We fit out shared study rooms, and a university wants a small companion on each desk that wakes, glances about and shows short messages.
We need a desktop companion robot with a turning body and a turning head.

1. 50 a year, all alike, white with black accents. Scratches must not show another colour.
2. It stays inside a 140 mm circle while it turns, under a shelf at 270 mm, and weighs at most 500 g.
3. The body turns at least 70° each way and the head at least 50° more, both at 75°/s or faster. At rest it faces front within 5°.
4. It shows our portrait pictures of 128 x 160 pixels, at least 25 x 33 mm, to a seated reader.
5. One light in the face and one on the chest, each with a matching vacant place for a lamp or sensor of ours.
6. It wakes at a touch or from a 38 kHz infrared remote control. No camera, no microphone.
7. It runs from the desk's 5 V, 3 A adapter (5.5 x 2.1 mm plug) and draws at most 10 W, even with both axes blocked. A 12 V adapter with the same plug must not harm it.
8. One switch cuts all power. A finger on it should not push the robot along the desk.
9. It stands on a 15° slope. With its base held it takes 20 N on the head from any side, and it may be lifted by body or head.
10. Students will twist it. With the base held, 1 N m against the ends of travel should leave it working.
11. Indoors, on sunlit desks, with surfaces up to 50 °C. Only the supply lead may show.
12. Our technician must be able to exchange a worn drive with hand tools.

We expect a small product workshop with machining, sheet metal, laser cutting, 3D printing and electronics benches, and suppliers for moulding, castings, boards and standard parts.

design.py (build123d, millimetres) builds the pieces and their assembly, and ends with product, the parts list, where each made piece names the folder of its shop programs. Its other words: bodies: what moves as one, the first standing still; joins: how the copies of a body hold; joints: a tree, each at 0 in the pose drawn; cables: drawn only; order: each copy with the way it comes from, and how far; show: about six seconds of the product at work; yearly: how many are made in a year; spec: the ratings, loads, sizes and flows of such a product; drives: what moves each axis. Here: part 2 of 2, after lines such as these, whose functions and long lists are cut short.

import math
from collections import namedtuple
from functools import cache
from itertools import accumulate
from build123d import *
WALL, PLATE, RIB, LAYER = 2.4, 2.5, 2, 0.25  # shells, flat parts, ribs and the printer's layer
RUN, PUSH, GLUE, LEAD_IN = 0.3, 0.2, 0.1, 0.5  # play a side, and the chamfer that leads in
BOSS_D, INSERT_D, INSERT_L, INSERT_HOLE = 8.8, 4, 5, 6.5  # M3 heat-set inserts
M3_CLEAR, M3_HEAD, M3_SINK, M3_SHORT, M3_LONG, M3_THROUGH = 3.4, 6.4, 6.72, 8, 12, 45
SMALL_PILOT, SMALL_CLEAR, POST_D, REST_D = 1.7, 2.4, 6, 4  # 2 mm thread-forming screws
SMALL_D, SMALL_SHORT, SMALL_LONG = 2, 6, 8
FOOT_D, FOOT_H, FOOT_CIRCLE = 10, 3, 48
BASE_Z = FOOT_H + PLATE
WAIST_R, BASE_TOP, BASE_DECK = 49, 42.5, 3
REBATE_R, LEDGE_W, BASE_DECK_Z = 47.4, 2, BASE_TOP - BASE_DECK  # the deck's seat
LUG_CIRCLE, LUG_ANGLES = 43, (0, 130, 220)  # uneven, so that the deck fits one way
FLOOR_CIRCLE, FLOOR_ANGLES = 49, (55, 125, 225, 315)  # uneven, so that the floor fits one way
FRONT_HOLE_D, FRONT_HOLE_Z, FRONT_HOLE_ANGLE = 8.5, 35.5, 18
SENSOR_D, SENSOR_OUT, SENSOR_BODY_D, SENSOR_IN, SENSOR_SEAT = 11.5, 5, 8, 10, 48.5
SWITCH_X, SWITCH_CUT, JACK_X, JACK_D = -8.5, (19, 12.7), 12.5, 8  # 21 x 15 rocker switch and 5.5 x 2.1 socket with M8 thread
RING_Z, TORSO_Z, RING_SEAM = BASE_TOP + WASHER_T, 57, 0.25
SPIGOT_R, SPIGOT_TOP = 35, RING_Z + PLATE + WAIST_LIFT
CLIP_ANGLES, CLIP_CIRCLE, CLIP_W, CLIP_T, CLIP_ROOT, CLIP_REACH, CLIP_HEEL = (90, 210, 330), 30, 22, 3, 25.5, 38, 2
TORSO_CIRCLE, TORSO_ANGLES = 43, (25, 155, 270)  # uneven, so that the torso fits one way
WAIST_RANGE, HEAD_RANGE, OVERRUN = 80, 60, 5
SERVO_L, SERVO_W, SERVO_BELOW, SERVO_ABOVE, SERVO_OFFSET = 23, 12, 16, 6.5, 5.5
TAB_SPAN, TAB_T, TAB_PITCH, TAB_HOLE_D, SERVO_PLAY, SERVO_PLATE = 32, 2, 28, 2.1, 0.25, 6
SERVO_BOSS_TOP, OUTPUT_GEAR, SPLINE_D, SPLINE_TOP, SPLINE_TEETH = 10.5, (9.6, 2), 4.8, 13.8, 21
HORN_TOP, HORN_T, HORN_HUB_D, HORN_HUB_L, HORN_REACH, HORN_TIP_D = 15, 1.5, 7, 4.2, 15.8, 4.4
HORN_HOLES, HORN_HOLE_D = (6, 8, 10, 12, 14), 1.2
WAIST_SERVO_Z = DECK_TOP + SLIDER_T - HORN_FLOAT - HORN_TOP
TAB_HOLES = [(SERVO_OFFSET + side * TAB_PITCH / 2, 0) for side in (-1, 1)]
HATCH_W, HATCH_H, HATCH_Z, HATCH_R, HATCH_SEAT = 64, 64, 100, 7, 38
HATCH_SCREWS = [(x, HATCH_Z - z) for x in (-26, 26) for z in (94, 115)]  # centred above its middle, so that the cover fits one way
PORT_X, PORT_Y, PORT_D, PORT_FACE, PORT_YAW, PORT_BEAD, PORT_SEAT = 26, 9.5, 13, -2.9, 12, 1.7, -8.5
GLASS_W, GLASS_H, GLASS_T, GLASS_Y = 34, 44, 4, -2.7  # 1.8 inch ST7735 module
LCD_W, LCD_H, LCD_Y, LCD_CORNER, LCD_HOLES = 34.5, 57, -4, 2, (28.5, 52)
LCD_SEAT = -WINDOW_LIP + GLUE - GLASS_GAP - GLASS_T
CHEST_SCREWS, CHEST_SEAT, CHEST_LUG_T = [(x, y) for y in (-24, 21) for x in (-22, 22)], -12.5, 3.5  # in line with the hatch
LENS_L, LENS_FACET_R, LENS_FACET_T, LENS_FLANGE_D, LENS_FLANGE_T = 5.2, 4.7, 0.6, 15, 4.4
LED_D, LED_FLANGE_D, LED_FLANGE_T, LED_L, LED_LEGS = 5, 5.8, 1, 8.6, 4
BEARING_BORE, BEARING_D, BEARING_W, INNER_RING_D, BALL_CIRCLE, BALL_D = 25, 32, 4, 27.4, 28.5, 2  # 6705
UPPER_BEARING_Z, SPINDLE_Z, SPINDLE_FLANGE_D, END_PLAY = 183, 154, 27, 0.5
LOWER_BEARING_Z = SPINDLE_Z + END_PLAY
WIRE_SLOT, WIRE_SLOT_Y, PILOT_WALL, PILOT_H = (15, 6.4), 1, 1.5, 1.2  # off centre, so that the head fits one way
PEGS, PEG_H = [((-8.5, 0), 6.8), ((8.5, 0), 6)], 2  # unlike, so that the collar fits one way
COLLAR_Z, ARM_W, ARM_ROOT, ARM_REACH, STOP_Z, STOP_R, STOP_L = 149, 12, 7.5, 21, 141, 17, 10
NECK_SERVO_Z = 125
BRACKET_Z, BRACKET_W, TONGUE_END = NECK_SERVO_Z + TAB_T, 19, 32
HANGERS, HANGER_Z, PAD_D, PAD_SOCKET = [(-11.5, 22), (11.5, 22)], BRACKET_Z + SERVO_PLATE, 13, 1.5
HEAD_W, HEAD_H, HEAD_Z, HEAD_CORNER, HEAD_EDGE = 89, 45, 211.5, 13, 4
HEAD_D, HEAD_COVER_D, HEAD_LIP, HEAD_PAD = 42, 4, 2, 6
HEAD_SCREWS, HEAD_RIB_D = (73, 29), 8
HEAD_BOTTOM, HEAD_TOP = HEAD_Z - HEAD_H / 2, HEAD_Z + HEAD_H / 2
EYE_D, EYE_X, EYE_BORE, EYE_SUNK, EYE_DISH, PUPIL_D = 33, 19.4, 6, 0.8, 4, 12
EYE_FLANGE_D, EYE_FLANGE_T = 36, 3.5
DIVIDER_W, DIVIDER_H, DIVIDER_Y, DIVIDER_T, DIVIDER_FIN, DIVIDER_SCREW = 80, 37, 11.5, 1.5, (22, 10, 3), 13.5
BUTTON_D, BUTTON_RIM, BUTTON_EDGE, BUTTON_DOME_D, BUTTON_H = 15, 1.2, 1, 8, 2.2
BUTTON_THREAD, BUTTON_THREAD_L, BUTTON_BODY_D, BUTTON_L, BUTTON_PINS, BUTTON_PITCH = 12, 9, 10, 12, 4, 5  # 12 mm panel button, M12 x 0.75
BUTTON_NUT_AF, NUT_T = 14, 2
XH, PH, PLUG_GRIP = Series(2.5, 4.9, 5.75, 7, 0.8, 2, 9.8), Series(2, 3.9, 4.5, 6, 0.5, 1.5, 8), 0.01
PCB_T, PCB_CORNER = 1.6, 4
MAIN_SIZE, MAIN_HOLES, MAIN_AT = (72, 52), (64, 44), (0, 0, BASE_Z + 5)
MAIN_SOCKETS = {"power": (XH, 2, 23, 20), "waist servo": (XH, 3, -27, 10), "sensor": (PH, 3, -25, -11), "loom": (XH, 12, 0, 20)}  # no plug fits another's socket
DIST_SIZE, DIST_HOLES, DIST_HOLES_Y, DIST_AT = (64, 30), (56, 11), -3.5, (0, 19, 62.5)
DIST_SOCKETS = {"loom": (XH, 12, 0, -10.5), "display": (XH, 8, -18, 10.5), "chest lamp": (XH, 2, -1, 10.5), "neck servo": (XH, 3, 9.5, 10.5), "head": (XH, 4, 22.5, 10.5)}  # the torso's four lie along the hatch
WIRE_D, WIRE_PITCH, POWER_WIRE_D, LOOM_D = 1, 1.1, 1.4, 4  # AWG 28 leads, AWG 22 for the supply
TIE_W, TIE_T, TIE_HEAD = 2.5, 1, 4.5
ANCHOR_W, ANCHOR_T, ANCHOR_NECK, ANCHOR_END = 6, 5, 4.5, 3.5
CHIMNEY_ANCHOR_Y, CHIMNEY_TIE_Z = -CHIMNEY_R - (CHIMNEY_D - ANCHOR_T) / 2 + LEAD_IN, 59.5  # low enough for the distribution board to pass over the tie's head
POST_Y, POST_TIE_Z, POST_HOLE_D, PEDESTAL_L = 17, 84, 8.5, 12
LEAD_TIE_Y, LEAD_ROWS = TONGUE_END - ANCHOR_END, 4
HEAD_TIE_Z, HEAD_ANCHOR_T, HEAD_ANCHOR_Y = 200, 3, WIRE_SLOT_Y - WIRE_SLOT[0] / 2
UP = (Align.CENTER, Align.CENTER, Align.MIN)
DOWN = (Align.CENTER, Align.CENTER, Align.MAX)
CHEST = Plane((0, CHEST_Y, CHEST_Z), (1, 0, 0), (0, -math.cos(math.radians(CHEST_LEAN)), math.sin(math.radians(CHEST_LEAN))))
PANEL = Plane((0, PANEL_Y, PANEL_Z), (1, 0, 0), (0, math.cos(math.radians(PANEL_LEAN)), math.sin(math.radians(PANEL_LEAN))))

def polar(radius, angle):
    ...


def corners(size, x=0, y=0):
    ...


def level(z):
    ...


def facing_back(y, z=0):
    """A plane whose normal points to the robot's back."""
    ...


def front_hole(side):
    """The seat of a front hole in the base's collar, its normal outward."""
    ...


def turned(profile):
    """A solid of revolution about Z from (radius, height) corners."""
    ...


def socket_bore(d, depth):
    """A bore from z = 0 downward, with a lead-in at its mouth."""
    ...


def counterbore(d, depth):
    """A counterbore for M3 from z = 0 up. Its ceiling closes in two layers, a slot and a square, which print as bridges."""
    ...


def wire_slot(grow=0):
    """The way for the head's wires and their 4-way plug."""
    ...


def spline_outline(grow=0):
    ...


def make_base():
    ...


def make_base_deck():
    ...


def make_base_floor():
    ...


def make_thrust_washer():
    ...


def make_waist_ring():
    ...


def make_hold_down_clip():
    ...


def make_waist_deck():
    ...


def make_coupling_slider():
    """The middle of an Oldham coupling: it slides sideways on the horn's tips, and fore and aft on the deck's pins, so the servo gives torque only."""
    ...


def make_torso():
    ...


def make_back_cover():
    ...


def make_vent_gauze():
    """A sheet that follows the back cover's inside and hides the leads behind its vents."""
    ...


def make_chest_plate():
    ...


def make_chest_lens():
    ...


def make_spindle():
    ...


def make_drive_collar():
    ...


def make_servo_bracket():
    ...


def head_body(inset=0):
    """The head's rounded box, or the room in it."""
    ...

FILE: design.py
def make_head_shell():
    face, seam = -HEAD_D / 2, HEAD_D / 2 - HEAD_COVER_D
    eyes = [(-EYE_X, 0), (EYE_X, 0)]
    with BuildPart() as head:
        add(head_body())
        add(head_body(WALL), mode=Mode.SUBTRACT)
        # Ribs for the cover's screws, a pad for the spindle, and on it a web that the wires are tied to
        with BuildPart():
            with BuildSketch(facing_back(face, HEAD_Z)):
                for x, y in corners(HEAD_SCREWS):
                    SlotCenterPoint((x + math.copysign(2, x), y + math.copysign(2, y)), (x, y), HEAD_RIB_D)
            extrude(amount=seam - face)
            with Locations((0, face, HEAD_BOTTOM)):
                Box(2 * PEGS[1][0][0] + BOSS_D, WIRE_SLOT_Y + WIRE_SLOT[0] / 2 + WALL - face, HEAD_PAD, align=(Align.CENTER, Align.MIN, Align.MIN))
                Box(HEAD_ANCHOR_T, HEAD_ANCHOR_Y - face, HEAD_TIE_Z + 4.5 - HEAD_BOTTOM, align=(Align.CENTER, Align.MIN, Align.MIN))
            with Locations((0, HEAD_ANCHOR_Y - HEAD_ANCHOR_T, HEAD_TIE_Z)):
                Box(HEAD_ANCHOR_T, 2 * TIE_T, TIE_W + 1, align=(Align.CENTER, Align.MAX, Align.CENTER), mode=Mode.SUBTRACT)
            with BuildSketch(facing_back(face + EYE_BORE, HEAD_Z)):
                with Locations(*eyes):
                    Circle(EYE_FLANGE_D / 2 + RUN)
            extrude(amount=HEAD_D, mode=Mode.SUBTRACT)
            with BuildSketch(facing_back(face, HEAD_Z)):
                with Locations(*eyes):
                    Circle(EYE_D / 2 + RIB)
            extrude(amount=EYE_BORE)
            add(head_body(WALL / 2), mode=Mode.INTERSECT)
        split(bisect_by=facing_back(seam), keep=Keep.BOTTOM)
        with BuildSketch(facing_back(face, HEAD_Z)):
            with Locations(*eyes):
                Circle(EYE_D / 2)
        extrude(amount=EYE_BORE, mode=Mode.SUBTRACT)
        with BuildSketch(facing_back(seam, HEAD_Z)):
            with Locations(*corners(HEAD_SCREWS)):
                Circle(INSERT_D / 2)
        extrude(amount=-INSERT_HOLE, mode=Mode.SUBTRACT)
        # An oblong pilot that clocks it on the spindle, with a way through it for the wires and their plug
        with BuildPart() as pilot:
            extrude(level(HEAD_BOTTOM) * wire_slot(PILOT_WALL), -PILOT_H)
            chamfer(pilot.edges().group_by(Axis.Z)[0], LEAD_IN)
        extrude(level(HEAD_BOTTOM) * wire_slot(), HEAD_PAD, both=True, mode=Mode.SUBTRACT)
        with Locations(*[(*at, HEAD_BOTTOM) for at, _ in PEGS]):
            Cylinder(INSERT_D / 2, HEAD_PAD, align=UP, mode=Mode.SUBTRACT)
        with Locations((0, 0, HEAD_TOP)):
            add(socket_bore(BUTTON_THREAD + 2 * PUSH, WALL), mode=Mode.SUBTRACT)
    return head.part


def make_head_cover():
    seam = facing_back(HEAD_D / 2 - HEAD_COVER_D, HEAD_Z)
    with BuildPart() as cover:
        add(head_body())
        add(head_body(WALL), mode=Mode.SUBTRACT)
        split(bisect_by=seam, keep=Keep.TOP)
        # A lip inside the shell's wall, and pads on its corner ribs
        with BuildSketch(seam):
            RectangleRounded(HEAD_W - 2 * (WALL + PUSH), HEAD_H - 2 * (WALL + PUSH), HEAD_CORNER - WALL - PUSH)
            RectangleRounded(HEAD_W - 4 * WALL, HEAD_H - 4 * WALL, HEAD_CORNER - 2 * WALL, mode=Mode.SUBTRACT)
            with Locations(*corners(HEAD_SCREWS)):
                Rectangle(BOSS_D + 4, BOSS_D + 4, mode=Mode.SUBTRACT)
        extrude(amount=-HEAD_LIP)
        with BuildSketch(seam):
            RectangleRounded(HEAD_W - 2 * WALL + 1, HEAD_H - 2 * WALL + 1, HEAD_CORNER - WALL + 0.5)
            RectangleRounded(HEAD_W - 4 * WALL, HEAD_H - 4 * WALL, HEAD_CORNER - 2 * WALL, mode=Mode.SUBTRACT)
            with Locations(*corners(HEAD_SCREWS)):
                Circle(BOSS_D / 2)
        extrude(amount=HEAD_COVER_D - WALL + LEAD_IN)
        with BuildSketch(seam):
            with Locations(*corners(HEAD_SCREWS)):
                Circle(M3_CLEAR / 2)
        extrude(amount=HEAD_COVER_D, mode=Mode.SUBTRACT)
        with Locations(*[seam.location * Location((x, y, HEAD_COVER_D), (180, 0, 0)) for x, y in corners(HEAD_SCREWS)]):
            add(counterbore(M3_HEAD - 2 * GLUE, HEAD_COVER_D - PLATE), mode=Mode.SUBTRACT)
        # Posts for the light divider
        posts = facing_back(DIVIDER_Y + DIVIDER_T, HEAD_Z)
        with Locations(*[posts.location * Pos(0, y) for y in (-DIVIDER_SCREW, DIVIDER_SCREW)]):
            Cylinder(POST_D / 2, HEAD_D / 2 - WALL / 2 - DIVIDER_Y - DIVIDER_T, align=UP)
            Cylinder(SMALL_PILOT / 2, SMALL_SHORT - DIVIDER_T + 0.6, align=UP, mode=Mode.SUBTRACT)
    return cover.part


def make_light_divider():
    seat = facing_back(DIVIDER_Y, HEAD_Z)
    with BuildPart() as divider:
        with BuildSketch(seat):
            Rectangle(DIVIDER_W, DIVIDER_H)
            for x, y in corners(HEAD_SCREWS):
                with Locations((x + math.copysign(2, x), y + math.copysign(2, y))):
                    RectangleRounded(HEAD_RIB_D + 2 * RUN + 4.2, HEAD_RIB_D + 2 * RUN + 4.2, HEAD_RIB_D / 2, mode=Mode.SUBTRACT)
            with Locations((0, -DIVIDER_SCREW), (0, DIVIDER_SCREW)):
                Circle(SMALL_CLEAR / 2, mode=Mode.SUBTRACT)
        extrude(amount=DIVIDER_T)
        # A fin between the eyes; the wires pass under it
        with BuildSketch(seat):
            Rectangle(DIVIDER_FIN[2], DIVIDER_FIN[1])
        extrude(amount=-DIVIDER_FIN[0])
    return divider.part


def make_eye_insert():
    d, front, bore = EYE_D - 2 * PUSH, EYE_FLANGE_T + EYE_BORE - EYE_SUNK, LED_D / 2 + GLUE
    floor = front - EYE_DISH
    with BuildPart() as eye:
        # A dish with a raised pupil, on a flange, with a bore for a 5 mm lamp; its back is z = 0
        with BuildSketch(Plane.XZ):
            Polygon((bore + PUSH, 0), (EYE_FLANGE_D / 2, 0), (EYE_FLANGE_D / 2, EYE_FLANGE_T), (d / 2, EYE_FLANGE_T), (d / 2, front - RUN), (d / 2 - RUN, front), (d / 2 - 1, front),
                    (PUPIL_D / 2, floor), (PUPIL_D / 2 - LEAD_IN, floor + 2 * LEAD_IN), (bore, floor + 2 * LEAD_IN), (bore, PUSH), align=None)
        revolve(axis=Axis.Z)
    return eye.part


def make_cap(hole_d, flange_d):
    """A stepped disc that closes a vacant hole: its flange lies on the seat at z = 0, its step in the hole."""
    with BuildPart() as cap:
        Cylinder(flange_d / 2, RIB, align=DOWN)
        Cylinder(hole_d / 2 - PUSH, RIB, align=UP)
    return cap.part


# ---------------------------------------------------------------- boards
def make_controller_board():
    with BuildPart() as board:
        with BuildSketch():
            RectangleRounded(*MAIN_SIZE, PCB_CORNER)
            with Locations(*corners(MAIN_HOLES)):
                Circle(SMALL_CLEAR / 2, mode=Mode.SUBTRACT)
        extrude(amount=PCB_T)
    return board.part


def make_distribution_board():
    with BuildPart() as board:
        with BuildSketch():
            RectangleRounded(*DIST_SIZE, PCB_CORNER)
            with Locations(*corners(DIST_HOLES, 0, DIST_HOLES_Y)):
                Circle(SMALL_CLEAR / 2, mode=Mode.SUBTRACT)
            with Locations((0, POST_Y - DIST_AT[1])):
                Circle(POST_HOLE_D / 2, mode=Mode.SUBTRACT)
        extrude(amount=PCB_T)
    return board.part


# ---------------------------------------------------------------- bought parts
def make_servo_case():
    with BuildPart() as case:
        with Locations((SERVO_OFFSET, 0, -SERVO_BELOW)):
            Box(SERVO_L, SERVO_W, SERVO_BELOW + SERVO_ABOVE, align=UP)
        with BuildSketch():
            with Locations((SERVO_OFFSET, 0)):
                RectangleRounded(TAB_SPAN, SERVO_W, 1)
            with Locations(*TAB_HOLES):
                Circle(TAB_HOLE_D / 2, mode=Mode.SUBTRACT)
        extrude(amount=TAB_T)
        with BuildSketch(level(SERVO_ABOVE)):
            Circle(SERVO_W / 2 - GLUE)
            with Locations((SERVO_W / 2, 0)):
                Circle(2.7)
        extrude(amount=SERVO_BOSS_TOP - SERVO_ABOVE)
        with Locations((0, 0, SERVO_BOSS_TOP)):
            Cylinder(SPLINE_D / 2 + 0.05, 6, align=DOWN, mode=Mode.SUBTRACT)
        # The room of the output gear, under the top of the case
        with Locations((0, 0, SERVO_ABOVE)):
            Cylinder(OUTPUT_GEAR[0] / 2 + GLUE, OUTPUT_GEAR[1] + GLUE, align=UP, mode=Mode.SUBTRACT)
    return case.part


def make_servo_output():
    with BuildPart() as output:
        with Locations((0, 0, SERVO_BOSS_TOP)):
            Cylinder(SPLINE_D / 2, 5.95, align=DOWN)
        with Locations((0, 0, SERVO_ABOVE + GLUE / 2)):
            Cylinder(OUTPUT_GEAR[0] / 2, OUTPUT_GEAR[1], align=UP)
        extrude(level(SERVO_BOSS_TOP) * spline_outline(-0.01), SPLINE_TOP - SERVO_BOSS_TOP)
        with Locations((0, 0, SPLINE_TOP)):
            Cylinder(1, 5, align=DOWN, mode=Mode.SUBTRACT)
    return output.part


def make_servo_horn():
    tip = HORN_REACH - HORN_TIP_D / 2
    flank = [(-tip, HORN_TIP_D / 2), (0, HORN_HUB_D / 2 - GLUE), (tip, HORN_TIP_D / 2)]
    with BuildPart() as horn:
        with BuildSketch(level(HORN_TOP)):
            Polygon(*[(x, -y) for x, y in flank], *flank[::-1], align=None)
            with Locations((-tip, 0), (tip, 0)):
                Circle(HORN_TIP_D / 2)
        extrude(amount=-HORN_T)
        with Locations((0, 0, HORN_TOP)):
            Cylinder(HORN_HUB_D / 2, HORN_HUB_L, align=DOWN)
            Hole(SMALL_CLEAR / 2)
        extrude(level(SPLINE_TOP) * spline_outline(), -HORN_HUB_L, mode=Mode.SUBTRACT)
        with Locations(*[(side * x, 0, HORN_TOP) for side in (-1, 1) for x in HORN_HOLES]):
            Hole(HORN_HOLE_D / 2)
    return horn.part


def make_bearing_inner_ring():
    with BuildPart() as ring:
        Cylinder(INNER_RING_D / 2, BEARING_W, align=UP)
        Hole(BEARING_BORE / 2)
        with Locations((0, 0, BEARING_W / 2)):
            Torus(BALL_CIRCLE / 2, BALL_D / 2 + 0.02, mode=Mode.SUBTRACT)
    return ring.part


def make_bearing_outer_ring():
    with BuildPart() as ring:
        Cylinder(BEARING_D / 2, BEARING_W, align=UP)
        Hole(INNER_RING_D / 2 + GLUE)
        with Locations((0, 0, BEARING_W / 2)):
            Torus(BALL_CIRCLE / 2, BALL_D / 2)
    return ring.part


def make_display():
    with BuildPart() as display:
        with BuildSketch(level(LCD_SEAT)):
            with Locations((0, LCD_Y)):
                RectangleRounded(LCD_W, LCD_H, LCD_CORNER)
            with Locations(*corners(LCD_HOLES, 0, LCD_Y)):
                Circle(SMALL_CLEAR / 2, mode=Mode.SUBTRACT)
        extrude(amount=-PCB_T)
        with Locations((0, GLASS_Y, LCD_SEAT)):
            Box(GLASS_W, GLASS_H, GLASS_T, align=UP)
        # Its 8-way connector and its card slot
        with Locations((0, LCD_Y - LCD_H / 2 + 6, LCD_SEAT - PCB_T)):
            Box(20, 8, 5, align=DOWN)
        with Locations((0, LCD_Y + 8, LCD_SEAT - PCB_T)):
            Box(15, 15, 2, align=DOWN)
    return display.part


def make_lamp():
    with BuildPart() as lamp:
        Cylinder(LED_D / 2, LED_L, align=UP)
        fillet(lamp.edges().sort_by(Axis.Z)[-1], LED_D / 2 - 0.05)
        Cylinder(LED_FLANGE_D / 2, LED_FLANGE_T, align=UP)
        with Locations((-1.25, 0), (1.25, 0)):
            Box(0.5, 0.5, LED_LEGS, align=DOWN)
    return lamp.part


def make_infrared_receiver():
    with BuildPart() as sensor:
        Cylinder(SENSOR_D / 2, SENSOR_OUT, align=UP)
        fillet(sensor.edges().sort_by(Axis.Z)[-1], SENSOR_OUT - 1)
        Cylinder(SENSOR_BODY_D / 2, SENSOR_IN, align=DOWN)
    return sensor.part


def make_power_switch():
    with BuildPart() as switch:
        Box(21, 15, 2, align=UP)
        Box(*SWITCH_CUT, 11, align=DOWN)
        with BuildSketch(Plane.XZ):
            Polygon((-8.3, 2), (8.3, 2), (8.3, 5), (-8.3, 3), align=None)
        extrude(amount=5, both=True)
        with Locations((-3.5, 0, -11), (3.5, 0, -11)):
            Box(0.8, 4.8, 6, align=DOWN)
        # Sprung barbs that catch behind the panel
        with BuildSketch(Plane.XZ):
            for side in (-1, 1):
                Polygon((side * 9, -WALL - 0.05), (side * 10.1, -WALL - 0.05), (side * 9, -9), align=None)
        extrude(amount=2.5, both=True)
    return switch.part


def make_power_socket():
    with BuildPart() as jack:
        add(turned([(0, -13), (3.25, -13), (3.25, -8), (JACK_D / 2, -8), (JACK_D / 2, 0), (5, 0), (5, 2), (2.85, 2), (2.85, -7), (1, -7), (1, 1), (0, 1)]))
    return jack.part


def make_panel_nut(thread, across_flats):
    with BuildPart() as nut:
        with BuildSketch():
            RegularPolygon(across_flats / 2, 6, major_radius=False)
            Circle(thread / 2, mode=Mode.SUBTRACT)
        extrude(amount=NUT_T)
    return nut.part


def make_push_button():
    rim, dome, rise = BUTTON_D / 2, BUTTON_DOME_D / 2, BUTTON_H - BUTTON_RIM
    with BuildPart() as button:
        with BuildSketch(Plane.XZ):
            with BuildLine():
                Polyline((0, BUTTON_H), (0, -BUTTON_L), (BUTTON_BODY_D / 2, -BUTTON_L), (BUTTON_BODY_D / 2, -BUTTON_THREAD_L), (BUTTON_THREAD / 2, -BUTTON_THREAD_L),
                         (BUTTON_THREAD / 2, 0), (rim, 0), (rim, BUTTON_RIM - BUTTON_EDGE))
                RadiusArc((rim, BUTTON_RIM - BUTTON_EDGE), (rim - BUTTON_EDGE, BUTTON_RIM), -BUTTON_EDGE)
                Polyline((rim - BUTTON_EDGE, BUTTON_RIM), (dome + RUN, BUTTON_RIM), (dome + RUN, 0), (dome, 0), (dome, BUTTON_RIM))
                RadiusArc((dome, BUTTON_RIM), (0, BUTTON_H), -(dome ** 2 + rise ** 2) / (2 * rise))
            make_face()
        revolve(axis=Axis.Z)
        with Locations(*[(0, side * BUTTON_PITCH / 2, -BUTTON_L) for side in (-1, 1)]):
            Box(2, 0.5, BUTTON_PINS, align=DOWN)
    return button.part


def make_cable_tie(width, bar, ahead, behind=0):
    """Drawn tight round a bar along Z, and round wires so deep on its +y and its -y side."""
    with BuildPart() as tie:
        with BuildSketch():
            with Locations((0, (ahead - behind) / 2)):
                RectangleRounded(width + 2 * TIE_T, bar + ahead + behind + 2 * TIE_T, TIE_T)
                Rectangle(width, bar + ahead + behind, mode=Mode.SUBTRACT)
        extrude(amount=TIE_W / 2, both=True)
        with Locations((width / 2 + TIE_T + TIE_HEAD / 2 - PUSH, (bar + TIE_HEAD) / 2 + PUSH, 0)):
            Box(TIE_HEAD, TIE_HEAD, TIE_HEAD)
    return tie.part


def plug_section(series, ways, grow):
    """The plug's section, with the two ribs that key it."""
    length = (ways - 1) * series.pitch + series.ends - 2 * series.wall
    with BuildSketch() as section:
        Rectangle(length + 2 * grow, series.width - 2 * series.wall + 2 * grow)
        with Locations(*[(side * (length / 2 - 1.3), series.width / 2 - series.wall) for side in (-1, 1)]):
            Rectangle(1 + 2 * grow, 2 * series.wall)
    return section.sketch


@cache
def make_socket(series, ways):
    with BuildPart() as socket:
        Box((ways - 1) * series.pitch + series.ends, series.width, series.height, align=UP)
        extrude(level(series.floor) * plug_section(series, ways, -PLUG_GRIP), series.height, mode=Mode.SUBTRACT)
    return socket.part


@cache
def make_plug(series, ways):
    with BuildPart() as plug:
        extrude(level(series.floor) * plug_section(series, ways, 0), series.mated - series.floor)
        with Locations((0, 0, series.mated)):
            Box((ways - 1) * series.pitch + series.ends, series.width - 2 * series.wall, 1, align=DOWN)
    return plug.part


def make_screw(d, length, head_d, head_h, crown, key=0):
    """key: the hexagon's width across flats; without it, a cross recess."""
    with BuildPart() as screw:
        Cylinder(head_d / 2, head_h, align=UP)
        fillet(screw.edges().sort_by(Axis.Z)[-1], crown)
        Cylinder(d / 2, length, align=DOWN)
        with BuildSketch(level(head_h)):
            if key:
                RegularPolygon(key / 2, 6, major_radius=False)
            else:
                Rectangle(2, 0.5)
                Rectangle(0.5, 2)
        extrude(amount=-1, mode=Mode.SUBTRACT)
    return screw.part


def make_countersunk_screw():
    with BuildPart() as screw:
        add(turned([(0, -M3_SHORT), (1.5, -M3_SHORT), (1.5, 1.5 - M3_SINK / 2), (M3_SINK / 2, 0), (0, 0)]))
        with BuildSketch():
            RegularPolygon(1, 6, major_radius=False)
        extrude(amount=-1, mode=Mode.SUBTRACT)
    return screw.part


def make_insert():
    with BuildPart() as insert:
        Cylinder(INSERT_D / 2, INSERT_L, align=DOWN)
        Hole(1.5)
    return insert.part


def make_foot():
    with BuildPart() as foot:
        Cone(FOOT_D / 2 - 0.8, FOOT_D / 2, FOOT_H, align=DOWN)
    return foot.part


# ---------------------------------------------------------------- places
FLIP = Rot(180, 0, 0)
WAIST_HORN = Pos(0, 0, WAIST_SERVO_Z)
WAIST_SERVO = WAIST_HORN * Rot(0, 0, 90)
NECK_SERVO = Pos(0, 0, NECK_SERVO_Z) * Rot(0, 0, 90)
SENSOR = front_hole(-1).location
HATCH = facing_back(HATCH_SEAT, HATCH_Z).location
HEAD_SEAM = facing_back(HEAD_D / 2 - HEAD_COVER_D, HEAD_Z).location
EYE = Pos(-EYE_X, -HEAD_D / 2 + EYE_BORE + EYE_FLANGE_T, HEAD_Z) * Rot(90, 0, 0)
LENS = CHEST.location * Pos(-PORT_X, PORT_Y, PORT_SEAT - LENS_FLANGE_T)
FLOOR_SPOTS = [Pos(*polar(FLOOR_CIRCLE, a)) for a in FLOOR_ANGLES]
LUG_SPOTS = [Pos(*polar(LUG_CIRCLE, a), BASE_DECK_Z) for a in LUG_ANGLES]
CLIP_SPOTS = [Pos(*polar(CLIP_CIRCLE, a), SPIGOT_TOP) * Rot(0, 0, a) for a in CLIP_ANGLES]
TORSO_SPOTS = [Pos(*polar(TORSO_CIRCLE, a), TORSO_Z) * FLIP for a in TORSO_ANGLES]
HANGER_SPOTS = [Pos(x, y, HANGER_Z) * FLIP for x, y in HANGERS]
SPINDLE_SPOTS = [Pos(*at, HEAD_BOTTOM) * FLIP for at, _ in PEGS]
BEARING_SPOTS = [Pos(0, 0, z) for z in (LOWER_BEARING_Z, UPPER_BEARING_Z)]
CHEST_SPOTS = [CHEST.location * Pos(x, y, CHEST_SEAT) * FLIP for x, y in CHEST_SCREWS]
LOOM_TIES = [Pos(0, CHIMNEY_ANCHOR_Y, CHIMNEY_TIE_Z), Pos(0, POST_Y, POST_TIE_Z) * Rot(0, 0, 180)]
LEAD_TIE = Pos(0, LEAD_TIE_Y, BRACKET_Z + SERVO_PLATE / 2) * Rot(-90, 0, 0)
HEAD_TIE = Pos(0, HEAD_ANCHOR_Y - HEAD_ANCHOR_T / 2, HEAD_TIE_Z)
# Series, ways and place of each socket with its plug, the controller's first
CONNECTORS = {(board, name): (series, ways, Pos(at) * Pos(x, y, PCB_T))
              for board, at, sockets in (("main", MAIN_AT, MAIN_SOCKETS), ("dist", DIST_AT, DIST_SOCKETS)) for name, (series, ways, x, y) in sockets.items()}


def connectors(series, ways, make):
    return [place * make(series, ways) for kind, n, place in CONNECTORS.values() if (kind, n) == (series, ways)]


if __name__ == "__main__":
    insert, clip, foot, lamp = make_insert(), make_hold_down_clip(), make_foot(), make_lamp()
    case, output, horn = make_servo_case(), make_servo_output(), make_servo_horn()
    inner_ring, outer_ring = make_bearing_inner_ring(), make_bearing_outer_ring()
    m3, m3_long, m2 = make_screw(3, M3_SHORT, 5.7, 1.65, 1.2, 2), make_screw(3, M3_LONG, 5.7, 1.65, 1.2, 2), make_screw(2, 5, 3.8, 2, 0.2, 1.5)
    m3_through, m3_sunk = make_screw(3, M3_THROUGH, 5.5, 3, 0.3, 2.5), make_countersunk_screw()
    small, small_long = make_screw(SMALL_D, SMALL_SHORT, 3.8, 1.66, 0.7), make_screw(SMALL_D, SMALL_LONG, 3.8, 1.66, 0.7)
    loom_tie = make_cable_tie(ANCHOR_NECK, ANCHOR_T, LOOM_D)
    assembly = Compound(children=[
        Location() * make_base(),  # Base-1
        Location() * make_base_deck(),  # Base deck-1
        Location() * make_base_floor(),  # Base floor-1
        *[Pos(*polar(FOOT_CIRCLE, a), FOOT_H) * foot for a in (30, 90, 150, 210, 270, 330)],  # Foot
        Pos(MAIN_AT) * make_controller_board(),  # Controller board-1
        PANEL.location * Pos(SWITCH_X, 0) * make_power_switch(),  # Power switch-1
        PANEL.location * Pos(JACK_X, 0) * make_power_socket(),  # Power socket-1
        PANEL.location * Pos(JACK_X, 0, -WALL) * FLIP * make_panel_nut(JACK_D, 10),  # Power socket nut-1
        SENSOR * make_infrared_receiver(),  # Infrared receiver-1
        front_hole(1).location * FLIP * make_cap(FRONT_HOLE_D, SENSOR_D),  # Base cap-1
        *[place * case for place in (WAIST_SERVO, NECK_SERVO)],  # Servo case
        *[place * output for place in (WAIST_HORN, NECK_SERVO)],  # Servo output
        *[place * horn for place in (WAIST_HORN, NECK_SERVO)],  # Servo horn
        Pos(0, 0, BASE_TOP) * make_thrust_washer(),  # Thrust washer-1
        Location() * make_waist_ring(),  # Waist ring-1
        *[place * clip for place in CLIP_SPOTS],  # Hold-down clip
        Location() * make_waist_deck(),  # Waist deck-1
        Location() * make_coupling_slider(),  # Coupling slider-1
        Pos(DIST_AT) * make_distribution_board(),  # Distribution board-1
        *[place * loom_tie for place in LOOM_TIES],  # Loom tie
        Location() * make_torso(),  # Torso-1
        Location() * make_back_cover(),  # Back cover-1
        Location() * make_vent_gauze(),  # Vent gauze-1
        CHEST.location * make_chest_plate(),  # Chest plate-1
        CHEST.location * make_display(),  # Display-1
        LENS * make_chest_lens(),  # Chest lens-1
        LENS * Pos(2 * PORT_X, 0, LENS_FLANGE_T) * make_cap(PORT_D, LENS_FLANGE_D),  # Chest cap-1
        LENS * Pos(0, 0, -LED_FLANGE_T) * lamp,  # Chest lamp-1
        Location() * make_servo_bracket(),  # Servo bracket-1
        LEAD_TIE * make_cable_tie(ANCHOR_NECK, SERVO_PLATE, LEAD_ROWS * WIRE_PITCH, WIRE_PITCH),  # Lead tie-1
        *[place * outer_ring for place in BEARING_SPOTS],  # Bearing outer ring
        *[place * inner_ring for place in BEARING_SPOTS],  # Bearing inner ring
        Location() * make_spindle(),  # Spindle-1
        Location() * make_drive_collar(),  # Drive collar-1
        Location() * make_head_shell(),  # Head shell-1
        Location() * make_head_cover(),  # Head cover-1
        Location() * make_light_divider(),  # Light divider-1
        EYE * make_eye_insert(),  # Eye insert-1
        EYE * Pos(2 * EYE_X, 0, EYE_FLANGE_T) * make_cap(EYE_D, EYE_FLANGE_D),  # Eye cap-1
        EYE * Pos(0, 0, -LED_FLANGE_T) * make_lamp(),  # Eye lamp-1
        Pos(0, 0, HEAD_TOP) * make_push_button(),  # Push button-1
        Pos(0, 0, HEAD_TOP - WALL) * FLIP * make_panel_nut(BUTTON_THREAD, BUTTON_NUT_AF),  # Push button nut-1
        HEAD_TIE * make_cable_tie(HEAD_ANCHOR_T, HEAD_ANCHOR_T, 2 * WIRE_PITCH),  # Head tie-1
        *[place * Pos(0, 0, BASE_Z) * FLIP * insert for place in FLOOR_SPOTS],  # Insert
        *[place * insert for place in LUG_SPOTS + CLIP_SPOTS + TORSO_SPOTS + HANGER_SPOTS],  # Insert
        *[HATCH * Pos(at) * insert for at in HATCH_SCREWS],  # Insert
        *[place * insert for place in SPINDLE_SPOTS],  # Insert
        *[HEAD_SEAM * Pos(at) * insert for at in corners(HEAD_SCREWS)],  # Insert
        *[place * insert for place in CHEST_SPOTS],  # Insert
        *[place * Pos(0, 0, FOOT_H) * FLIP * m3 for place in FLOOR_SPOTS],  # Screw M3x8
        *[place * Pos(0, 0, CLIP_T) * m3 for place in CLIP_SPOTS],  # Screw M3x8
        *[place * Pos(0, 0, M3_SHORT - INSERT_L) * m3 for place in HANGER_SPOTS],  # Screw M3x8
        *[HATCH * Pos(*at, M3_SHORT - INSERT_L) * m3 for at in HATCH_SCREWS],  # Screw M3x8
        *[HEAD_SEAM * Pos(*at, PLATE) * m3 for at in corners(HEAD_SCREWS)],  # Screw M3x8
        *[place * Pos(0, 0, CHEST_LUG_T) * m3 for place in CHEST_SPOTS],  # Screw M3x8
        *[place * Pos(0, 0, M3_LONG - INSERT_L + LEAD_IN) * m3_long for place in TORSO_SPOTS],  # Screw M3x12
        *[place * Pos(0, 0, HEAD_BOTTOM - COLLAR_Z) * m3_through for place in SPINDLE_SPOTS],  # Screw M3x45
        *[place * Pos(0, 0, BASE_DECK - GLUE) * m3_sunk for place in LUG_SPOTS],  # Deck screw
        *[place * Pos(at) * FLIP * small_long for place in (WAIST_SERVO, NECK_SERVO) for at in TAB_HOLES],  # Servo screw
        *[place * Pos(0, 0, HORN_TOP) * m2 for place in (WAIST_HORN, NECK_SERVO)],  # Centre screw
        *[Pos(MAIN_AT) * Pos(*at, PCB_T) * small for at in corners(MAIN_HOLES)],  # Small screw
        *[Pos(DIST_AT) * Pos(*at, PCB_T) * small for at in corners(DIST_HOLES, 0, DIST_HOLES_Y)],  # Small screw
        *[CHEST.location * Pos(*at, LCD_SEAT - PCB_T) * FLIP * small for at in corners(LCD_HOLES, 0, LCD_Y)],  # Small screw
        *[facing_back(DIVIDER_Y, HEAD_Z).location * Pos(0, y) * FLIP * small for y in (-DIVIDER_SCREW, DIVIDER_SCREW)],  # Small screw
        *connectors(XH, 2, make_socket),  # Socket 2-way
        *connectors(XH, 3, make_socket),  # Socket 3-way
        *connectors(XH, 4, make_socket),  # Socket 4-way
        *connectors(XH, 8, make_socket),  # Socket 8-way
        *connectors(XH, 12, make_socket),  # Socket 12-way
        *connectors(PH, 3, make_socket),  # Socket PH 3-way
        *connectors(XH, 2, make_plug),  # Plug 2-way
        *connectors(XH, 3, make_plug),  # Plug 3-way
        *connectors(XH, 4, make_plug),  # Plug 4-way
        *connectors(XH, 8, make_plug),  # Plug 8-way
        *connectors(XH, 12, make_plug),  # Plug 12-way
        *connectors(PH, 3, make_plug),  # Plug PH 3-way
    ])


# ---------------------------------------------------------------- product
def copies(name, first, last=None):
    return [f"{name}-{k}" for k in range(first, (last or first) + 1)]


def by_use(name, **counts):
    """A fastener's copies by what they hold, in the order of the assembly's lines."""
    return {use: copies(name, last - count + 1, last) for (use, count), last in zip(counts.items(), accumulate(counts.values()))}


def put(names, way, travel):
    return {"put": [names] if isinstance(names, str) else names, "from": list(way), "travel": travel}


def tied(name):
    return {"put": [name], "in_place": "tied"}


def at(place, x=0, y=0, z=0):
    return [round(v, 2) for v in (place * Pos(x, y, z)).position]


def plug_end(board, name, k=0):
    """Where a wire enters its plug, k contacts from the middle."""
    series, _, place = CONNECTORS[board, name]
    return ["base" if board == "main" else "torso", at(place, k * series.pitch, 0, series.mated), [0, 0, -1]]


def printed(folder, finish):
    return {"folder": folder, "material": "PETG", "finish": finish}


def lead(d, colour, *through):
    return {"d": d, "finish": f"{colour} plastic", "through": list(through)}


def wires(colours, course):
    """Wires side by side; course(k) is the way of the one that lies k places from the middle."""
    return [lead(WIRE_D, colour, *course(k - (len(colours) - 1) / 2)) for k, colour in enumerate(colours)]


def past_bracket(place, socket, k):
    """The way of the wire at that place in the bundle: beside the neck servo, through the tie under the bracket, and down behind the hatch to its plug."""
    x, drop = (place % LEAD_ROWS - (LEAD_ROWS - 1) / 2) * WIRE_PITCH, (place // LEAD_ROWS + 0.5) * WIRE_PITCH
    return [["torso", [x - 11, 14.5, BRACKET_Z - 5 - drop], BEHIND], ["torso", [x, LEAD_TIE_Y, BRACKET_Z - drop], BEHIND],
            ["torso", [x + DIST_SOCKETS[socket][2] / 8, 38 - drop, BRACKET_Z - 10], BELOW], plug_end("dist", socket, k)]


def down_spindle(k):
    """The way of a head wire: through the tie in the head, down the spindle, over the horn, through the tie on the bracket, and down to its plug."""
    x, tie_x, tie_y = k * WIRE_PITCH, (abs(k) - 1) * math.copysign(WIRE_PITCH, k), HEAD_ANCHOR_Y + (0.5 + (k > 0)) * WIRE_PITCH
    return [["head", [tie_x, tie_y, HEAD_TIE_Z], BELOW], ["head", [x, 0, HEAD_BOTTOM - 12], BELOW], ["torso", [x, 1.5, COLLAR_Z + 2], BELOW], ["torso", [x, 13, COLLAR_Z - 5], BEHIND],
            ["torso", [x, 21, HANGER_Z + 6], [0, 0.3, -1]], ["torso", [x, LEAD_TIE_Y, HANGER_Z + WIRE_PITCH / 2], BEHIND], ["torso", [x + 4, 38.5, BRACKET_Z + 2], [0.4, 0, -1]],
            ["torso", [x + 17, 29, HATCH_Z - 2], [0.3, -0.1, -1]], plug_end("dist", "head", k)]


ABOVE, BELOW, BEHIND, FRONT, RIGHT, LEFT = [0, 0, 1], [0, 0, -1], [0, 1, 0], [0, -1, 0], [1, 0, 0], [-1, 0, 0]
CHEST_OUT, CHEST_IN, PANEL_UP = list(CHEST.z_dir), list(-CHEST.z_dir), list(-PANEL.y_dir)
WHITE, BLACK, GREY = "#f1eeee plastic", "#141214 plastic", "grey plastic"
SERVO = "SG90 micro servo 4.8 V 0.17 N m, 260:1 gears, with potentiometer"
BEARING = f"ball bearing 6705-ZZ, {BEARING_BORE} x {BEARING_D} x {BEARING_W}"

TIE = {"bought": "nylon cable tie 2.5 x 100", "finish": "black plastic", "material": "PA6", "grams": 0.2}
XH_WAYS = (2, 3, 4, 8, 12)
MAIN_PLUGS = ["2-way-1", "3-way-1", "PH 3-way-1", "12-way-1"]
DIST_PLUGS = ["2-way-2", "3-way-2", "4-way-1", "8-way-1", "12-way-2"]
INSERT = by_use("Insert", floor=4, deck=3, clips=3, torso=3, bracket=2, hatch=4, spindle=2, head=4, chest=4)
SCREW = by_use("Screw M3x8", floor=4, clips=3, bracket=2, hatch=4, head=4, chest=4)
SMALL = by_use("Small screw", controller=4, distribution=4, display=4, divider=2)
INSERTS = {"Base-1": INSERT["floor"] + INSERT["deck"], "Base deck-1": INSERT["clips"], "Torso-1": INSERT["torso"] + INSERT["bracket"] + INSERT["hatch"],
           "Head shell-1": INSERT["spindle"] + INSERT["head"], "Chest plate-1": INSERT["chest"]}
SERVO_LEAD = Pos(SERVO_OFFSET - SERVO_L / 2, 0, 3 - SERVO_BELOW)
SERVO_WIRES, DISPLAY_WIRES = ("brown", "red", "orange"), ("black", "red", "yellow", "green", "blue", "purple", "grey", "white")
LOOM_UP, LOOM_DOWN = (at(tie, 0, (ANCHOR_T + LOOM_D) / 2) for tie in LOOM_TIES)
LOOM_ARCH = (-15, 101)  # y and z of the loom's free arch

product = {
    "name": "GledBot desktop companion robot",
    "yearly": 50,
    "pieces": {
        "Base": printed("base", WHITE),
        "Base deck": printed("base_deck", WHITE),
        "Base floor": printed("base_floor", WHITE),
        "Thrust washer": {"folder": "thrust_washer", "material": "PTFE", "finish": "white plastic"},
        "Waist ring": printed("waist_ring", BLACK),
        "Hold-down clip": printed("hold_down_clip", GREY),
        "Waist deck": printed("waist_deck", BLACK),
        "Coupling slider": printed("coupling_slider", GREY),
        "Torso": printed("torso", WHITE),
        "Back cover": printed("back_cover", WHITE),
        "Chest plate": printed("chest_plate", BLACK),
        "Chest lens": printed("chest_lens", "#d9d84a plastic"),
        "Servo bracket": printed("servo_bracket", GREY),
        "Spindle": printed("spindle", WHITE),
        "Drive collar": printed("drive_collar", GREY),
        "Head shell": printed("head_shell", WHITE),
        "Head cover": printed("head_cover", WHITE),
        "Light divider": printed("light_divider", "#6e302c plastic"),
        "Eye insert": printed("eye_insert", "#ee7f96 plastic"),
        "Eye cap": printed("eye_cap", BLACK),
        "Chest cap": printed("chest_cap", BLACK),
        "Base cap": printed("base_cap", BLACK),
        "Vent gauze": {"bought": "black nylon gauze, 0.3 mm thick, 30% open, cut to 36.5 x 20", "finish": "black plastic", "material": "PA6", "grams": 0.1},
        "Controller board": {"folder": "controller_board", "material": "FR4", "finish": "green plastic"},
        "Distribution board": {"folder": "distribution_board", "material": "FR4", "finish": "green plastic"},
        "Servo case": {"bought": SERVO, "finish": "#2440b0 plastic", "material": "ABS", "grams": 8.5},
        "Servo output": {"bought": SERVO, "finish": "white plastic", "material": "acetal (POM)", "grams": 0.5,
                         "threads": [{"male": False, "d": 2, "pitch": 0.4, "from": [0, 0, SPLINE_TOP], "to": [0, 0, SPLINE_TOP - 5]}]},
        "Servo horn": {"bought": f"two-arm horn for a {SPLINE_TEETH}-tooth micro servo spline", "finish": "white plastic", "material": "PA6", "grams": 0.4},
        "Bearing outer ring": {"bought": BEARING, "finish": "steel", "material": "bearing steel 100Cr6", "grams": 4.2},
        "Bearing inner ring": {"bought": BEARING, "finish": "steel", "material": "bearing steel 100Cr6", "grams": 2.8},
        "Display": {"bought": "1.8 inch TFT display module ST7735, 128 x 160, 3.3 V 0.2 W", "finish": "#0b0709 plastic", "material": "glass", "grams": 14},
        "Eye lamp": {"bought": "LED 5", "finish": "#fff0e4 plastic"},
        "Chest lamp": {"bought": "LED 5", "finish": "#f0e818 plastic"},
        "Infrared receiver": {"bought": "38 kHz infrared receiver, 12 mm panel dome, 3.3 V", "finish": "#0b0b0d plastic", "material": "PC", "grams": 1.5},
        "Push button": {"bought": "12 mm stainless steel push button, domed, momentary, 36 V 2 A", "finish": "steel", "material": "stainless steel 304", "grams": 5,
                        "threads": [{"male": True, "d": BUTTON_THREAD, "pitch": 0.75, "from": [0, 0, 0], "to": [0, 0, -BUTTON_THREAD_L]}]},
        "Push button nut": {"bought": "panel nut M12x0.75, 14 across flats", "finish": "nickel", "material": "brass C360", "grams": 1,
                            "threads": [{"male": False, "d": BUTTON_THREAD, "pitch": 0.75, "from": [0, 0, 0], "to": [0, 0, NUT_T]}]},
        "Power switch": {"bought": "SWITCH rocker", "finish": "black plastic"},
        "Power socket": {"bought": "JACK 5.5x2.1"},
        "Power socket nut": {"bought": "panel nut M8x1, 10 across flats", "finish": "nickel", "material": "brass C360", "grams": 0.6,
                             "threads": [{"male": False, "d": JACK_D, "pitch": 1, "from": [0, 0, 0], "to": [0, 0, NUT_T]}]},
        "Loom tie": TIE,
        "Lead tie": TIE,
        "Head tie": TIE,
        "Foot": {"bought": f"FOOT {FOOT_D}x{FOOT_H}"},
        "Insert": {"bought": f"INSERT M3x{INSERT_L}"},
        # The M3 screws have a nylon locking patch, as liquid thread lock crazes the prints; the plain standard is named
        "Screw M3x8": {"bought": f"ISO7380 M3x{M3_SHORT}"},
        "Screw M3x12": {"bought": f"ISO7380 M3x{M3_LONG}"},
        "Screw M3x45": {"bought": f"ISO4762 M3x{M3_THROUGH}"},
        "Deck screw": {"bought": f"ISO10642 M3x{M3_SHORT}"},
        "Small screw": {"bought": f"TAPPING {SMALL_D}x{SMALL_SHORT}"},
        "Servo screw": {"bought": f"TAPPING {SMALL_D}x{SMALL_LONG}"},
        "Centre screw": {"bought": "ISO4762 M2x5"},
        **{f"Socket {n}-way": {"bought": f"JST B{n}B-XH-A socket, 3 A", "finish": "#efe9d8 plastic", "material": "PA6", "grams": round(0.1 + 0.1 * n, 1)} for n in XH_WAYS},
        **{f"Plug {n}-way": {"bought": f"JST XHP-{n} keyed plug, 3 A", "finish": "white plastic", "material": "PA6", "grams": round(0.1 * n, 1)} for n in XH_WAYS},
        "Socket PH 3-way": {"bought": "JST B3B-PH-K socket, 2 A", "finish": "#efe9d8 plastic", "material": "PA6", "grams": 0.2},
        "Plug PH 3-way": {"bought": "JST PHR-3 keyed plug, 2 A", "finish": "white plastic", "material": "PA6", "grams": 0.2},
    },
    "bodies": {
        "base": ["Base-1"],
        "torso": ["Waist ring-1", "Waist deck-1", "Coupling slider-1", "Servo output-1", "Servo horn-1", "Centre screw-1", "Distribution board-1", "Loom tie-2", "Torso-1",
                  "Back cover-1", "Vent gauze-1", "Chest plate-1", "Chest cap-1", "Display-1", "Chest lens-1", "Chest lamp-1", "Servo bracket-1", "Servo case-2", "Lead tie-1",
                  *copies("Bearing outer ring", 1, 2), *INSERTS["Torso-1"], *INSERTS["Chest plate-1"], *SCREW["bracket"], *SCREW["hatch"], *SCREW["chest"],
                  *copies("Screw M3x12", 1, 3), *copies("Servo screw", 3, 4), *SMALL["distribution"], *SMALL["display"],
                  *[f"{half} {k}" for half in ("Socket", "Plug") for k in DIST_PLUGS]],
        "head": ["Spindle-1", "Drive collar-1", "Servo output-2", "Servo horn-2", "Centre screw-2", "Head shell-1", "Head cover-1", "Light divider-1", "Eye insert-1", "Eye cap-1", "Eye lamp-1",
                 "Push button-1", "Push button nut-1", "Head tie-1", *copies("Bearing inner ring", 1, 2), *INSERTS["Head shell-1"], *SCREW["head"],
                 *copies("Screw M3x45", 1, 2), *SMALL["divider"]],
    },
    "joins": [
        *[[insert, shell, "press"] for shell, inserts in INSERTS.items() for insert in inserts],  # heat-set: the knurl melts into the hole
        *[[ring, "Torso-1", "press"] for ring in copies("Bearing outer ring", 1, 2)],
        *[[ring, "Spindle-1", "press"] for ring in copies("Bearing inner ring", 1, 2)],
        *[[foot, "Base floor-1", "glue"] for foot in copies("Foot", 1, 6)],
        ["Power switch-1", "Base-1", "snap"],
        ["Infrared receiver-1", "Base-1", "glue"],
        ["Loom tie-1", "Base deck-1", "tie"],
        ["Loom tie-2", "Waist deck-1", "tie"],
        ["Lead tie-1", "Servo bracket-1", "tie"],
        ["Head tie-1", "Head shell-1", "tie"],
        ["Chest lens-1", "Chest plate-1", "glue"],
        ["Chest lamp-1", "Chest lens-1", "glue"],
        ["Eye insert-1", "Head shell-1", "glue"],
        ["Eye lamp-1", "Eye insert-1", "glue"],
        *[[cap, shell, "glue"] for cap, shell in (("Base cap-1", "Base-1"), ("Chest cap-1", "Chest plate-1"), ("Eye cap-1", "Head shell-1"))],  # silicone, which peels off
        ["Vent gauze-1", "Back cover-1", "glue"],
        *[[f"Socket {k}", "Controller board-1", "solder"] for k in MAIN_PLUGS],
        *[[f"Socket {k}", "Distribution board-1", "solder"] for k in DIST_PLUGS],
        *[[f"Plug {k}", f"Socket {k}", "press"] for k in MAIN_PLUGS + DIST_PLUGS],  # they hold by their contacts and a detent
    ],
    # The ranges are the controller's; printed stops lie 5 degrees beyond them.
    # A horn goes on with its servo held at the 1.5 ms centre. The spline's odd tooth count lets it be turned end for end, which brings it within 4.3 degrees of true;
    # at its first start the controller finds both stops of each axis by the servos' current, and stores their middle as the zero.
    "joints": [
        {"name": "waist", "type": "hinge", "on": "base", "moves": "torso", "at": [0, 0, RING_Z], "axis": ABOVE, "range": [-WAIST_RANGE, WAIST_RANGE]},
        {"name": "head turn", "type": "hinge", "on": "torso", "moves": "head", "at": [0, 0, UPPER_BEARING_Z], "axis": ABOVE, "range": [-HEAD_RANGE, HEAD_RANGE]},
    ],
    # Both servos drive directly; rated is a third of the stall torque.
    "drives": [
        {"joint": "waist", "by": ["Servo case-1", "Servo output-1"], "rated": 0.055, "peak": 0.17, "speed": 90, "brake": False},
        {"joint": "head turn", "by": ["Servo case-2", "Servo output-2"], "rated": 0.055, "peak": 0.17, "speed": 90, "brake": False},
    ],
    # Rails: 5 V 3 A from an adapter, by socket, switch (it cuts the drives too), 2 A resettable fuse and a guard that opens on reversed poles and above 5.7 V;
    #   from it the servo rail, 5 V 1.6 A, through a shunt, with 1000 uF. IO34 reads its current: after a second's stall the pulses stop and the servos go limp;
    #   3.3 V 0.5 A from the controller's regulator (ESP32, infrared receiver); 3.3 V 0.1 A from the distribution board's (display).
    # Waist servo, 0.7 A stalled, own driver and potentiometer: pulses from IO25, 3-way lead to the controller.
    # Neck servo, the same: pulses from IO26 through the 12-way loom, 3-way lead to the distribution board.
    # Infrared receiver: IO35, 3-way lead with a PH plug, which can't be swapped with the waist servo's. Display: SPI through the loom, 8-way lead.
    # Eye and chest lamps, 20 mA: a MOSFET each on the distribution board, 4-way and 2-way leads. Push button: IO27, in the 4-way lead.
    # The servos' leads get XH plugs. The receiver's contacts go into their plug after its lead has passed the base's hole.
    # The leads in the base lie in loops, so that the floor drops 40 mm while they are plugged in. The torso's four hang from their tie just inside the hatch.
    # The loom is tied at both ends of an arch that swings over the waist's axis; its twelve wires are drawn as one cable
    # The soldered ends at lamps, button, switch and socket are sleeved with heat-shrink, which is left undrawn
    "cables": [
        lead(POWER_WIRE_D, "red", ["base", at(PANEL.location, JACK_X - 1.5, 0, -13), [-0.5, -1, -0.2]], ["base", [1, 31, 16], LEFT],
             ["base", at(PANEL.location, SWITCH_X + 3.5, -1.5, -17), [-0.3, 1, -0.3]]),
        lead(POWER_WIRE_D, "red", ["base", at(PANEL.location, SWITCH_X - 3.5, -2.4, -16), PANEL_UP], ["base", [-6, 29, 25], RIGHT], ["base", [22, 33, 28], [1, -0.3, 0]],
             ["base", [40, 10, 22], FRONT], ["base", [31, -2, 21], LEFT], ["base", [21.75, 13, 27.5], BEHIND], plug_end("main", "power", -0.5)),
        lead(POWER_WIRE_D, "black", ["base", at(PANEL.location, JACK_X + 1.5, 0, -13), [0.4, -1, 0]], ["base", [23, 30, 22], [1, -0.3, 0.4]],
             ["base", [38, 10, 22], FRONT], ["base", [31, 0.5, 21], LEFT], ["base", [24.25, 13, 27.5], BEHIND], plug_end("main", "power", 0.5)),
        *wires(SERVO_WIRES, lambda k: [["base", at(WAIST_SERVO * SERVO_LEAD, 0, -k * WIRE_PITCH), FRONT], ["base", [-7, -12 - k * WIRE_PITCH, 30], LEFT],
                                       ["base", [-12 - k * WIRE_PITCH, 4, 30], BEHIND], ["base", [-24, 29 - k * WIRE_PITCH, 27], LEFT],
                                       ["base", [k * WIRE_PITCH - 33, 20, 30], [0.2, -1, 0.2]], plug_end("main", "waist servo", k)]),
        *wires(("black", "red", "white"), lambda k: [["base", at(SENSOR, k * WIRE_PITCH, 0, -SENSOR_IN), list(-front_hole(-1).z_dir)],
                                                     ["base", [-13 - k * WIRE_PITCH, -10, 35], BEHIND], ["base", [-24, 2 - k * WIRE_PITCH, 35], LEFT],
                                                     ["base", [k * WIRE_PITCH - 32, -6, 32], [0.2, -1, -0.6]], plug_end("main", "sensor", k)]),
        lead(LOOM_D, "grey", ["base", plug_end("main", "loom")[1], ABOVE], ["base", [13, 20, 35], RIGHT], ["base", [28, 3, 29], [0, -1, -0.3]], ["base", [28, -13, 25.5], FRONT],
             ["base", [14, LOOM_UP[1], 25], LEFT], ["base", [0, LOOM_UP[1], BASE_DECK_Z], ABOVE], ["base", LOOM_UP, ABOVE],
             ["base", [0, *LOOM_ARCH], [0, 1, 0.3]], ["torso", LOOM_DOWN, BELOW], ["torso", at(CONNECTORS["dist", "loom"][2], 0, 1.5, XH.mated), [0, -0.2, -1]]),
        *wires(DISPLAY_WIRES, lambda k: [["torso", at(CHEST.location, k * XH.pitch, LCD_Y - LCD_H / 2 + 10, LCD_SEAT - PCB_T - 3.5), list(CHEST.y_dir)],
                                         ["torso", [k * WIRE_PITCH - 10.5, -20, BRACKET_Z - 8], BEHIND], *past_bracket(int(k + 3.5), "display", k)]),
        *wires(("yellow", "black"), lambda k: [["torso", at(LENS, k * XH.pitch, 0, -LED_FLANGE_T - LED_LEGS), CHEST_IN], *past_bracket(int(k + 8.5), "chest lamp", k)]),
        *wires(SERVO_WIRES, lambda k: [["torso", at(NECK_SERVO * SERVO_LEAD, 0, -k * WIRE_PITCH), FRONT], ["torso", [-5, -12 - k * WIRE_PITCH, BRACKET_Z - 13], LEFT],
                                       *past_bracket(int(k + 14), "neck servo", k)]),
        *wires(("red", "black"), lambda k: [["head", at(EYE, k * XH.pitch, 0, -LED_FLANGE_T - LED_LEGS), BEHIND], ["head", [-13, 0.5 - k * WIRE_PITCH, HEAD_Z - 2], [1, 0, -0.2]],
                                            *down_spindle(k - 1)]),
        *wires(("blue", "white"), lambda k: [["head", [-1, k * BUTTON_PITCH, HEAD_TOP - BUTTON_L - BUTTON_PINS + 1], LEFT], ["head", [-7, k * WIRE_PITCH - 3, HEAD_Z + 1], BELOW],
                                             *down_spindle(k + 1)]),
    ],
    "order": [
        {"put": ["Base-1"]},
        put(INSERT["floor"], BELOW, 10),
        put(INSERT["deck"], ABOVE, 20),
        put("Infrared receiver-1", front_hole(-1).z_dir, 25),
        put("Base cap-1", front_hole(1).z_dir, 25),
        put(["Power switch-1", "Power socket-1"], PANEL.z_dir, 30),
        put("Power socket nut-1", -PANEL.z_dir, 40),
        {"group": "base deck", "steps": [
            {"put": ["Base deck-1"]},
            put(INSERT["clips"], ABOVE, 20),
            put(["Servo case-1", "Servo output-1"], BELOW, 25),
            put(copies("Servo screw", 1, 2), BELOW, 25)]},
        put("@base deck", ABOVE, 20),
        put(copies("Deck screw", 1, 3), ABOVE, 20),
        put("Thrust washer-1", ABOVE, 25),
        put("Waist ring-1", ABOVE, 25),
        put(copies("Hold-down clip", 1, 3), ABOVE, 25),
        put(SCREW["clips"], ABOVE, 25),
        put("Waist deck-1", ABOVE, 15),
        put("Coupling slider-1", ABOVE, 35),
        put("Servo horn-1", ABOVE, 35),
        put("Centre screw-1", ABOVE, 35),
        {"group": "distribution", "steps": [{"put": ["Distribution board-1"]}, put([f"Socket {k}" for k in DIST_PLUGS], ABOVE, 10)]},
        put("@distribution", ABOVE, 30),
        put(SMALL["distribution"], ABOVE, 30),
        put("Plug 12-way-2", ABOVE, 25),
        tied("Loom tie-2"),
        tied("Loom tie-1"),
        {"group": "chest", "steps": [
            {"put": ["Chest plate-1"]},
            put(INSERT["chest"], CHEST_IN, 20),
            put(["Chest lens-1", "Chest cap-1", "Display-1"], CHEST_IN, 30),
            put("Chest lamp-1", CHEST_IN, 30),
            put(SMALL["display"], CHEST_IN, 30)]},
        {"group": "head", "steps": [
            {"put": ["Head shell-1"]},
            put(INSERT["spindle"], BELOW, 10),
            put(INSERT["head"], BEHIND, 10),
            put(["Eye insert-1", "Eye cap-1"], BEHIND, 45),
            put("Eye lamp-1", BEHIND, 45),
            put("Push button-1", ABOVE, 20),
            {"put": ["Push button nut-1"], "path": [[0, 0, -15], [0, 30, 0]]},
            tied("Head tie-1"),
            {"group": "head back", "steps": [{"put": ["Head cover-1"]}, put("Light divider-1", FRONT, 10), put(SMALL["divider"], FRONT, 30)]},
            put("@head back", BEHIND, 35),
            put(SCREW["head"], BEHIND, 15)]},
        {"group": "neck drive", "steps": [
            {"put": ["Servo bracket-1"]},
            put(["Servo case-2", "Servo output-2"], BELOW, 20),
            put(copies("Servo screw", 3, 4), BELOW, 25),
            put("Servo horn-2", ABOVE, 10),
            put("Centre screw-2", ABOVE, 15)]},
        {"group": "upper body", "steps": [
            {"put": ["Torso-1"]},
            put(INSERT["torso"], BELOW, 10),
            put(INSERT["bracket"], BELOW, 85),
            put(INSERT["hatch"], BEHIND, 20),
            put(["Bearing outer ring-2", "Bearing inner ring-2"], ABOVE, 10),
            put("Spindle-1", ABOVE, 40),
            put(["Bearing outer ring-1", "Bearing inner ring-1"], BELOW, 105),
            put("@head", ABOVE, 10),
            put("Drive collar-1", BELOW, 100),
            put(copies("Screw M3x45", 1, 2), BELOW, 140),
            put("@chest", CHEST_OUT, 40),
            put(SCREW["chest"], CHEST_IN, 95),
            put("@neck drive", BELOW, 90),
            put(SCREW["bracket"], BELOW, 85),
            tied("Lead tie-1")]},
        put("@upper body", ABOVE, 50),
        put(copies("Screw M3x12", 1, 3), BELOW, 60),
        *[{"put": [f"Plug {k}"], "path": [[0, 0, 10], [0, 30, 0]]} for k in DIST_PLUGS[:-1]],
        {"group": "back", "steps": [{"put": ["Back cover-1"]}, put("Vent gauze-1", FRONT, 20)]},
        put("@back", BEHIND, 20),
        put(SCREW["hatch"], BEHIND, 20),
        {"group": "floor", "steps": [
            {"put": ["Base floor-1"]},
            {"group": "controller", "steps": [{"put": ["Controller board-1"]}, put([f"Socket {k}" for k in MAIN_PLUGS], ABOVE, 10)]},
            put("@controller", ABOVE, 10),
            put(SMALL["controller"], ABOVE, 20),
            put([f"Plug {k}" for k in MAIN_PLUGS], ABOVE, 10)]},
        put("@floor", BELOW, 25),
        put(SCREW["floor"], BELOW, 12),
        put(copies("Foot", 1, 6), BELOW, 5),
    ],
    "show": [
        {"light": True, "seconds": 0.4},
        {"move": {"head turn": -55}, "seconds": 0.8},
        {"move": {"waist": -70, "head turn": 0}, "seconds": 1},
        {"move": {"waist": 0, "head turn": 55}, "seconds": 1},
        {"move": {"waist": 70, "head turn": 0}, "seconds": 1},
        {"move": {"waist": 30, "head turn": -40}, "seconds": 0.8},
        {"move": {"waist": 0, "head turn": 0}, "seconds": 0.8},
    ],
    "spec": {"size": [125, 117, 237], "grams": 414, "volts": 5, "watts": 10},
}
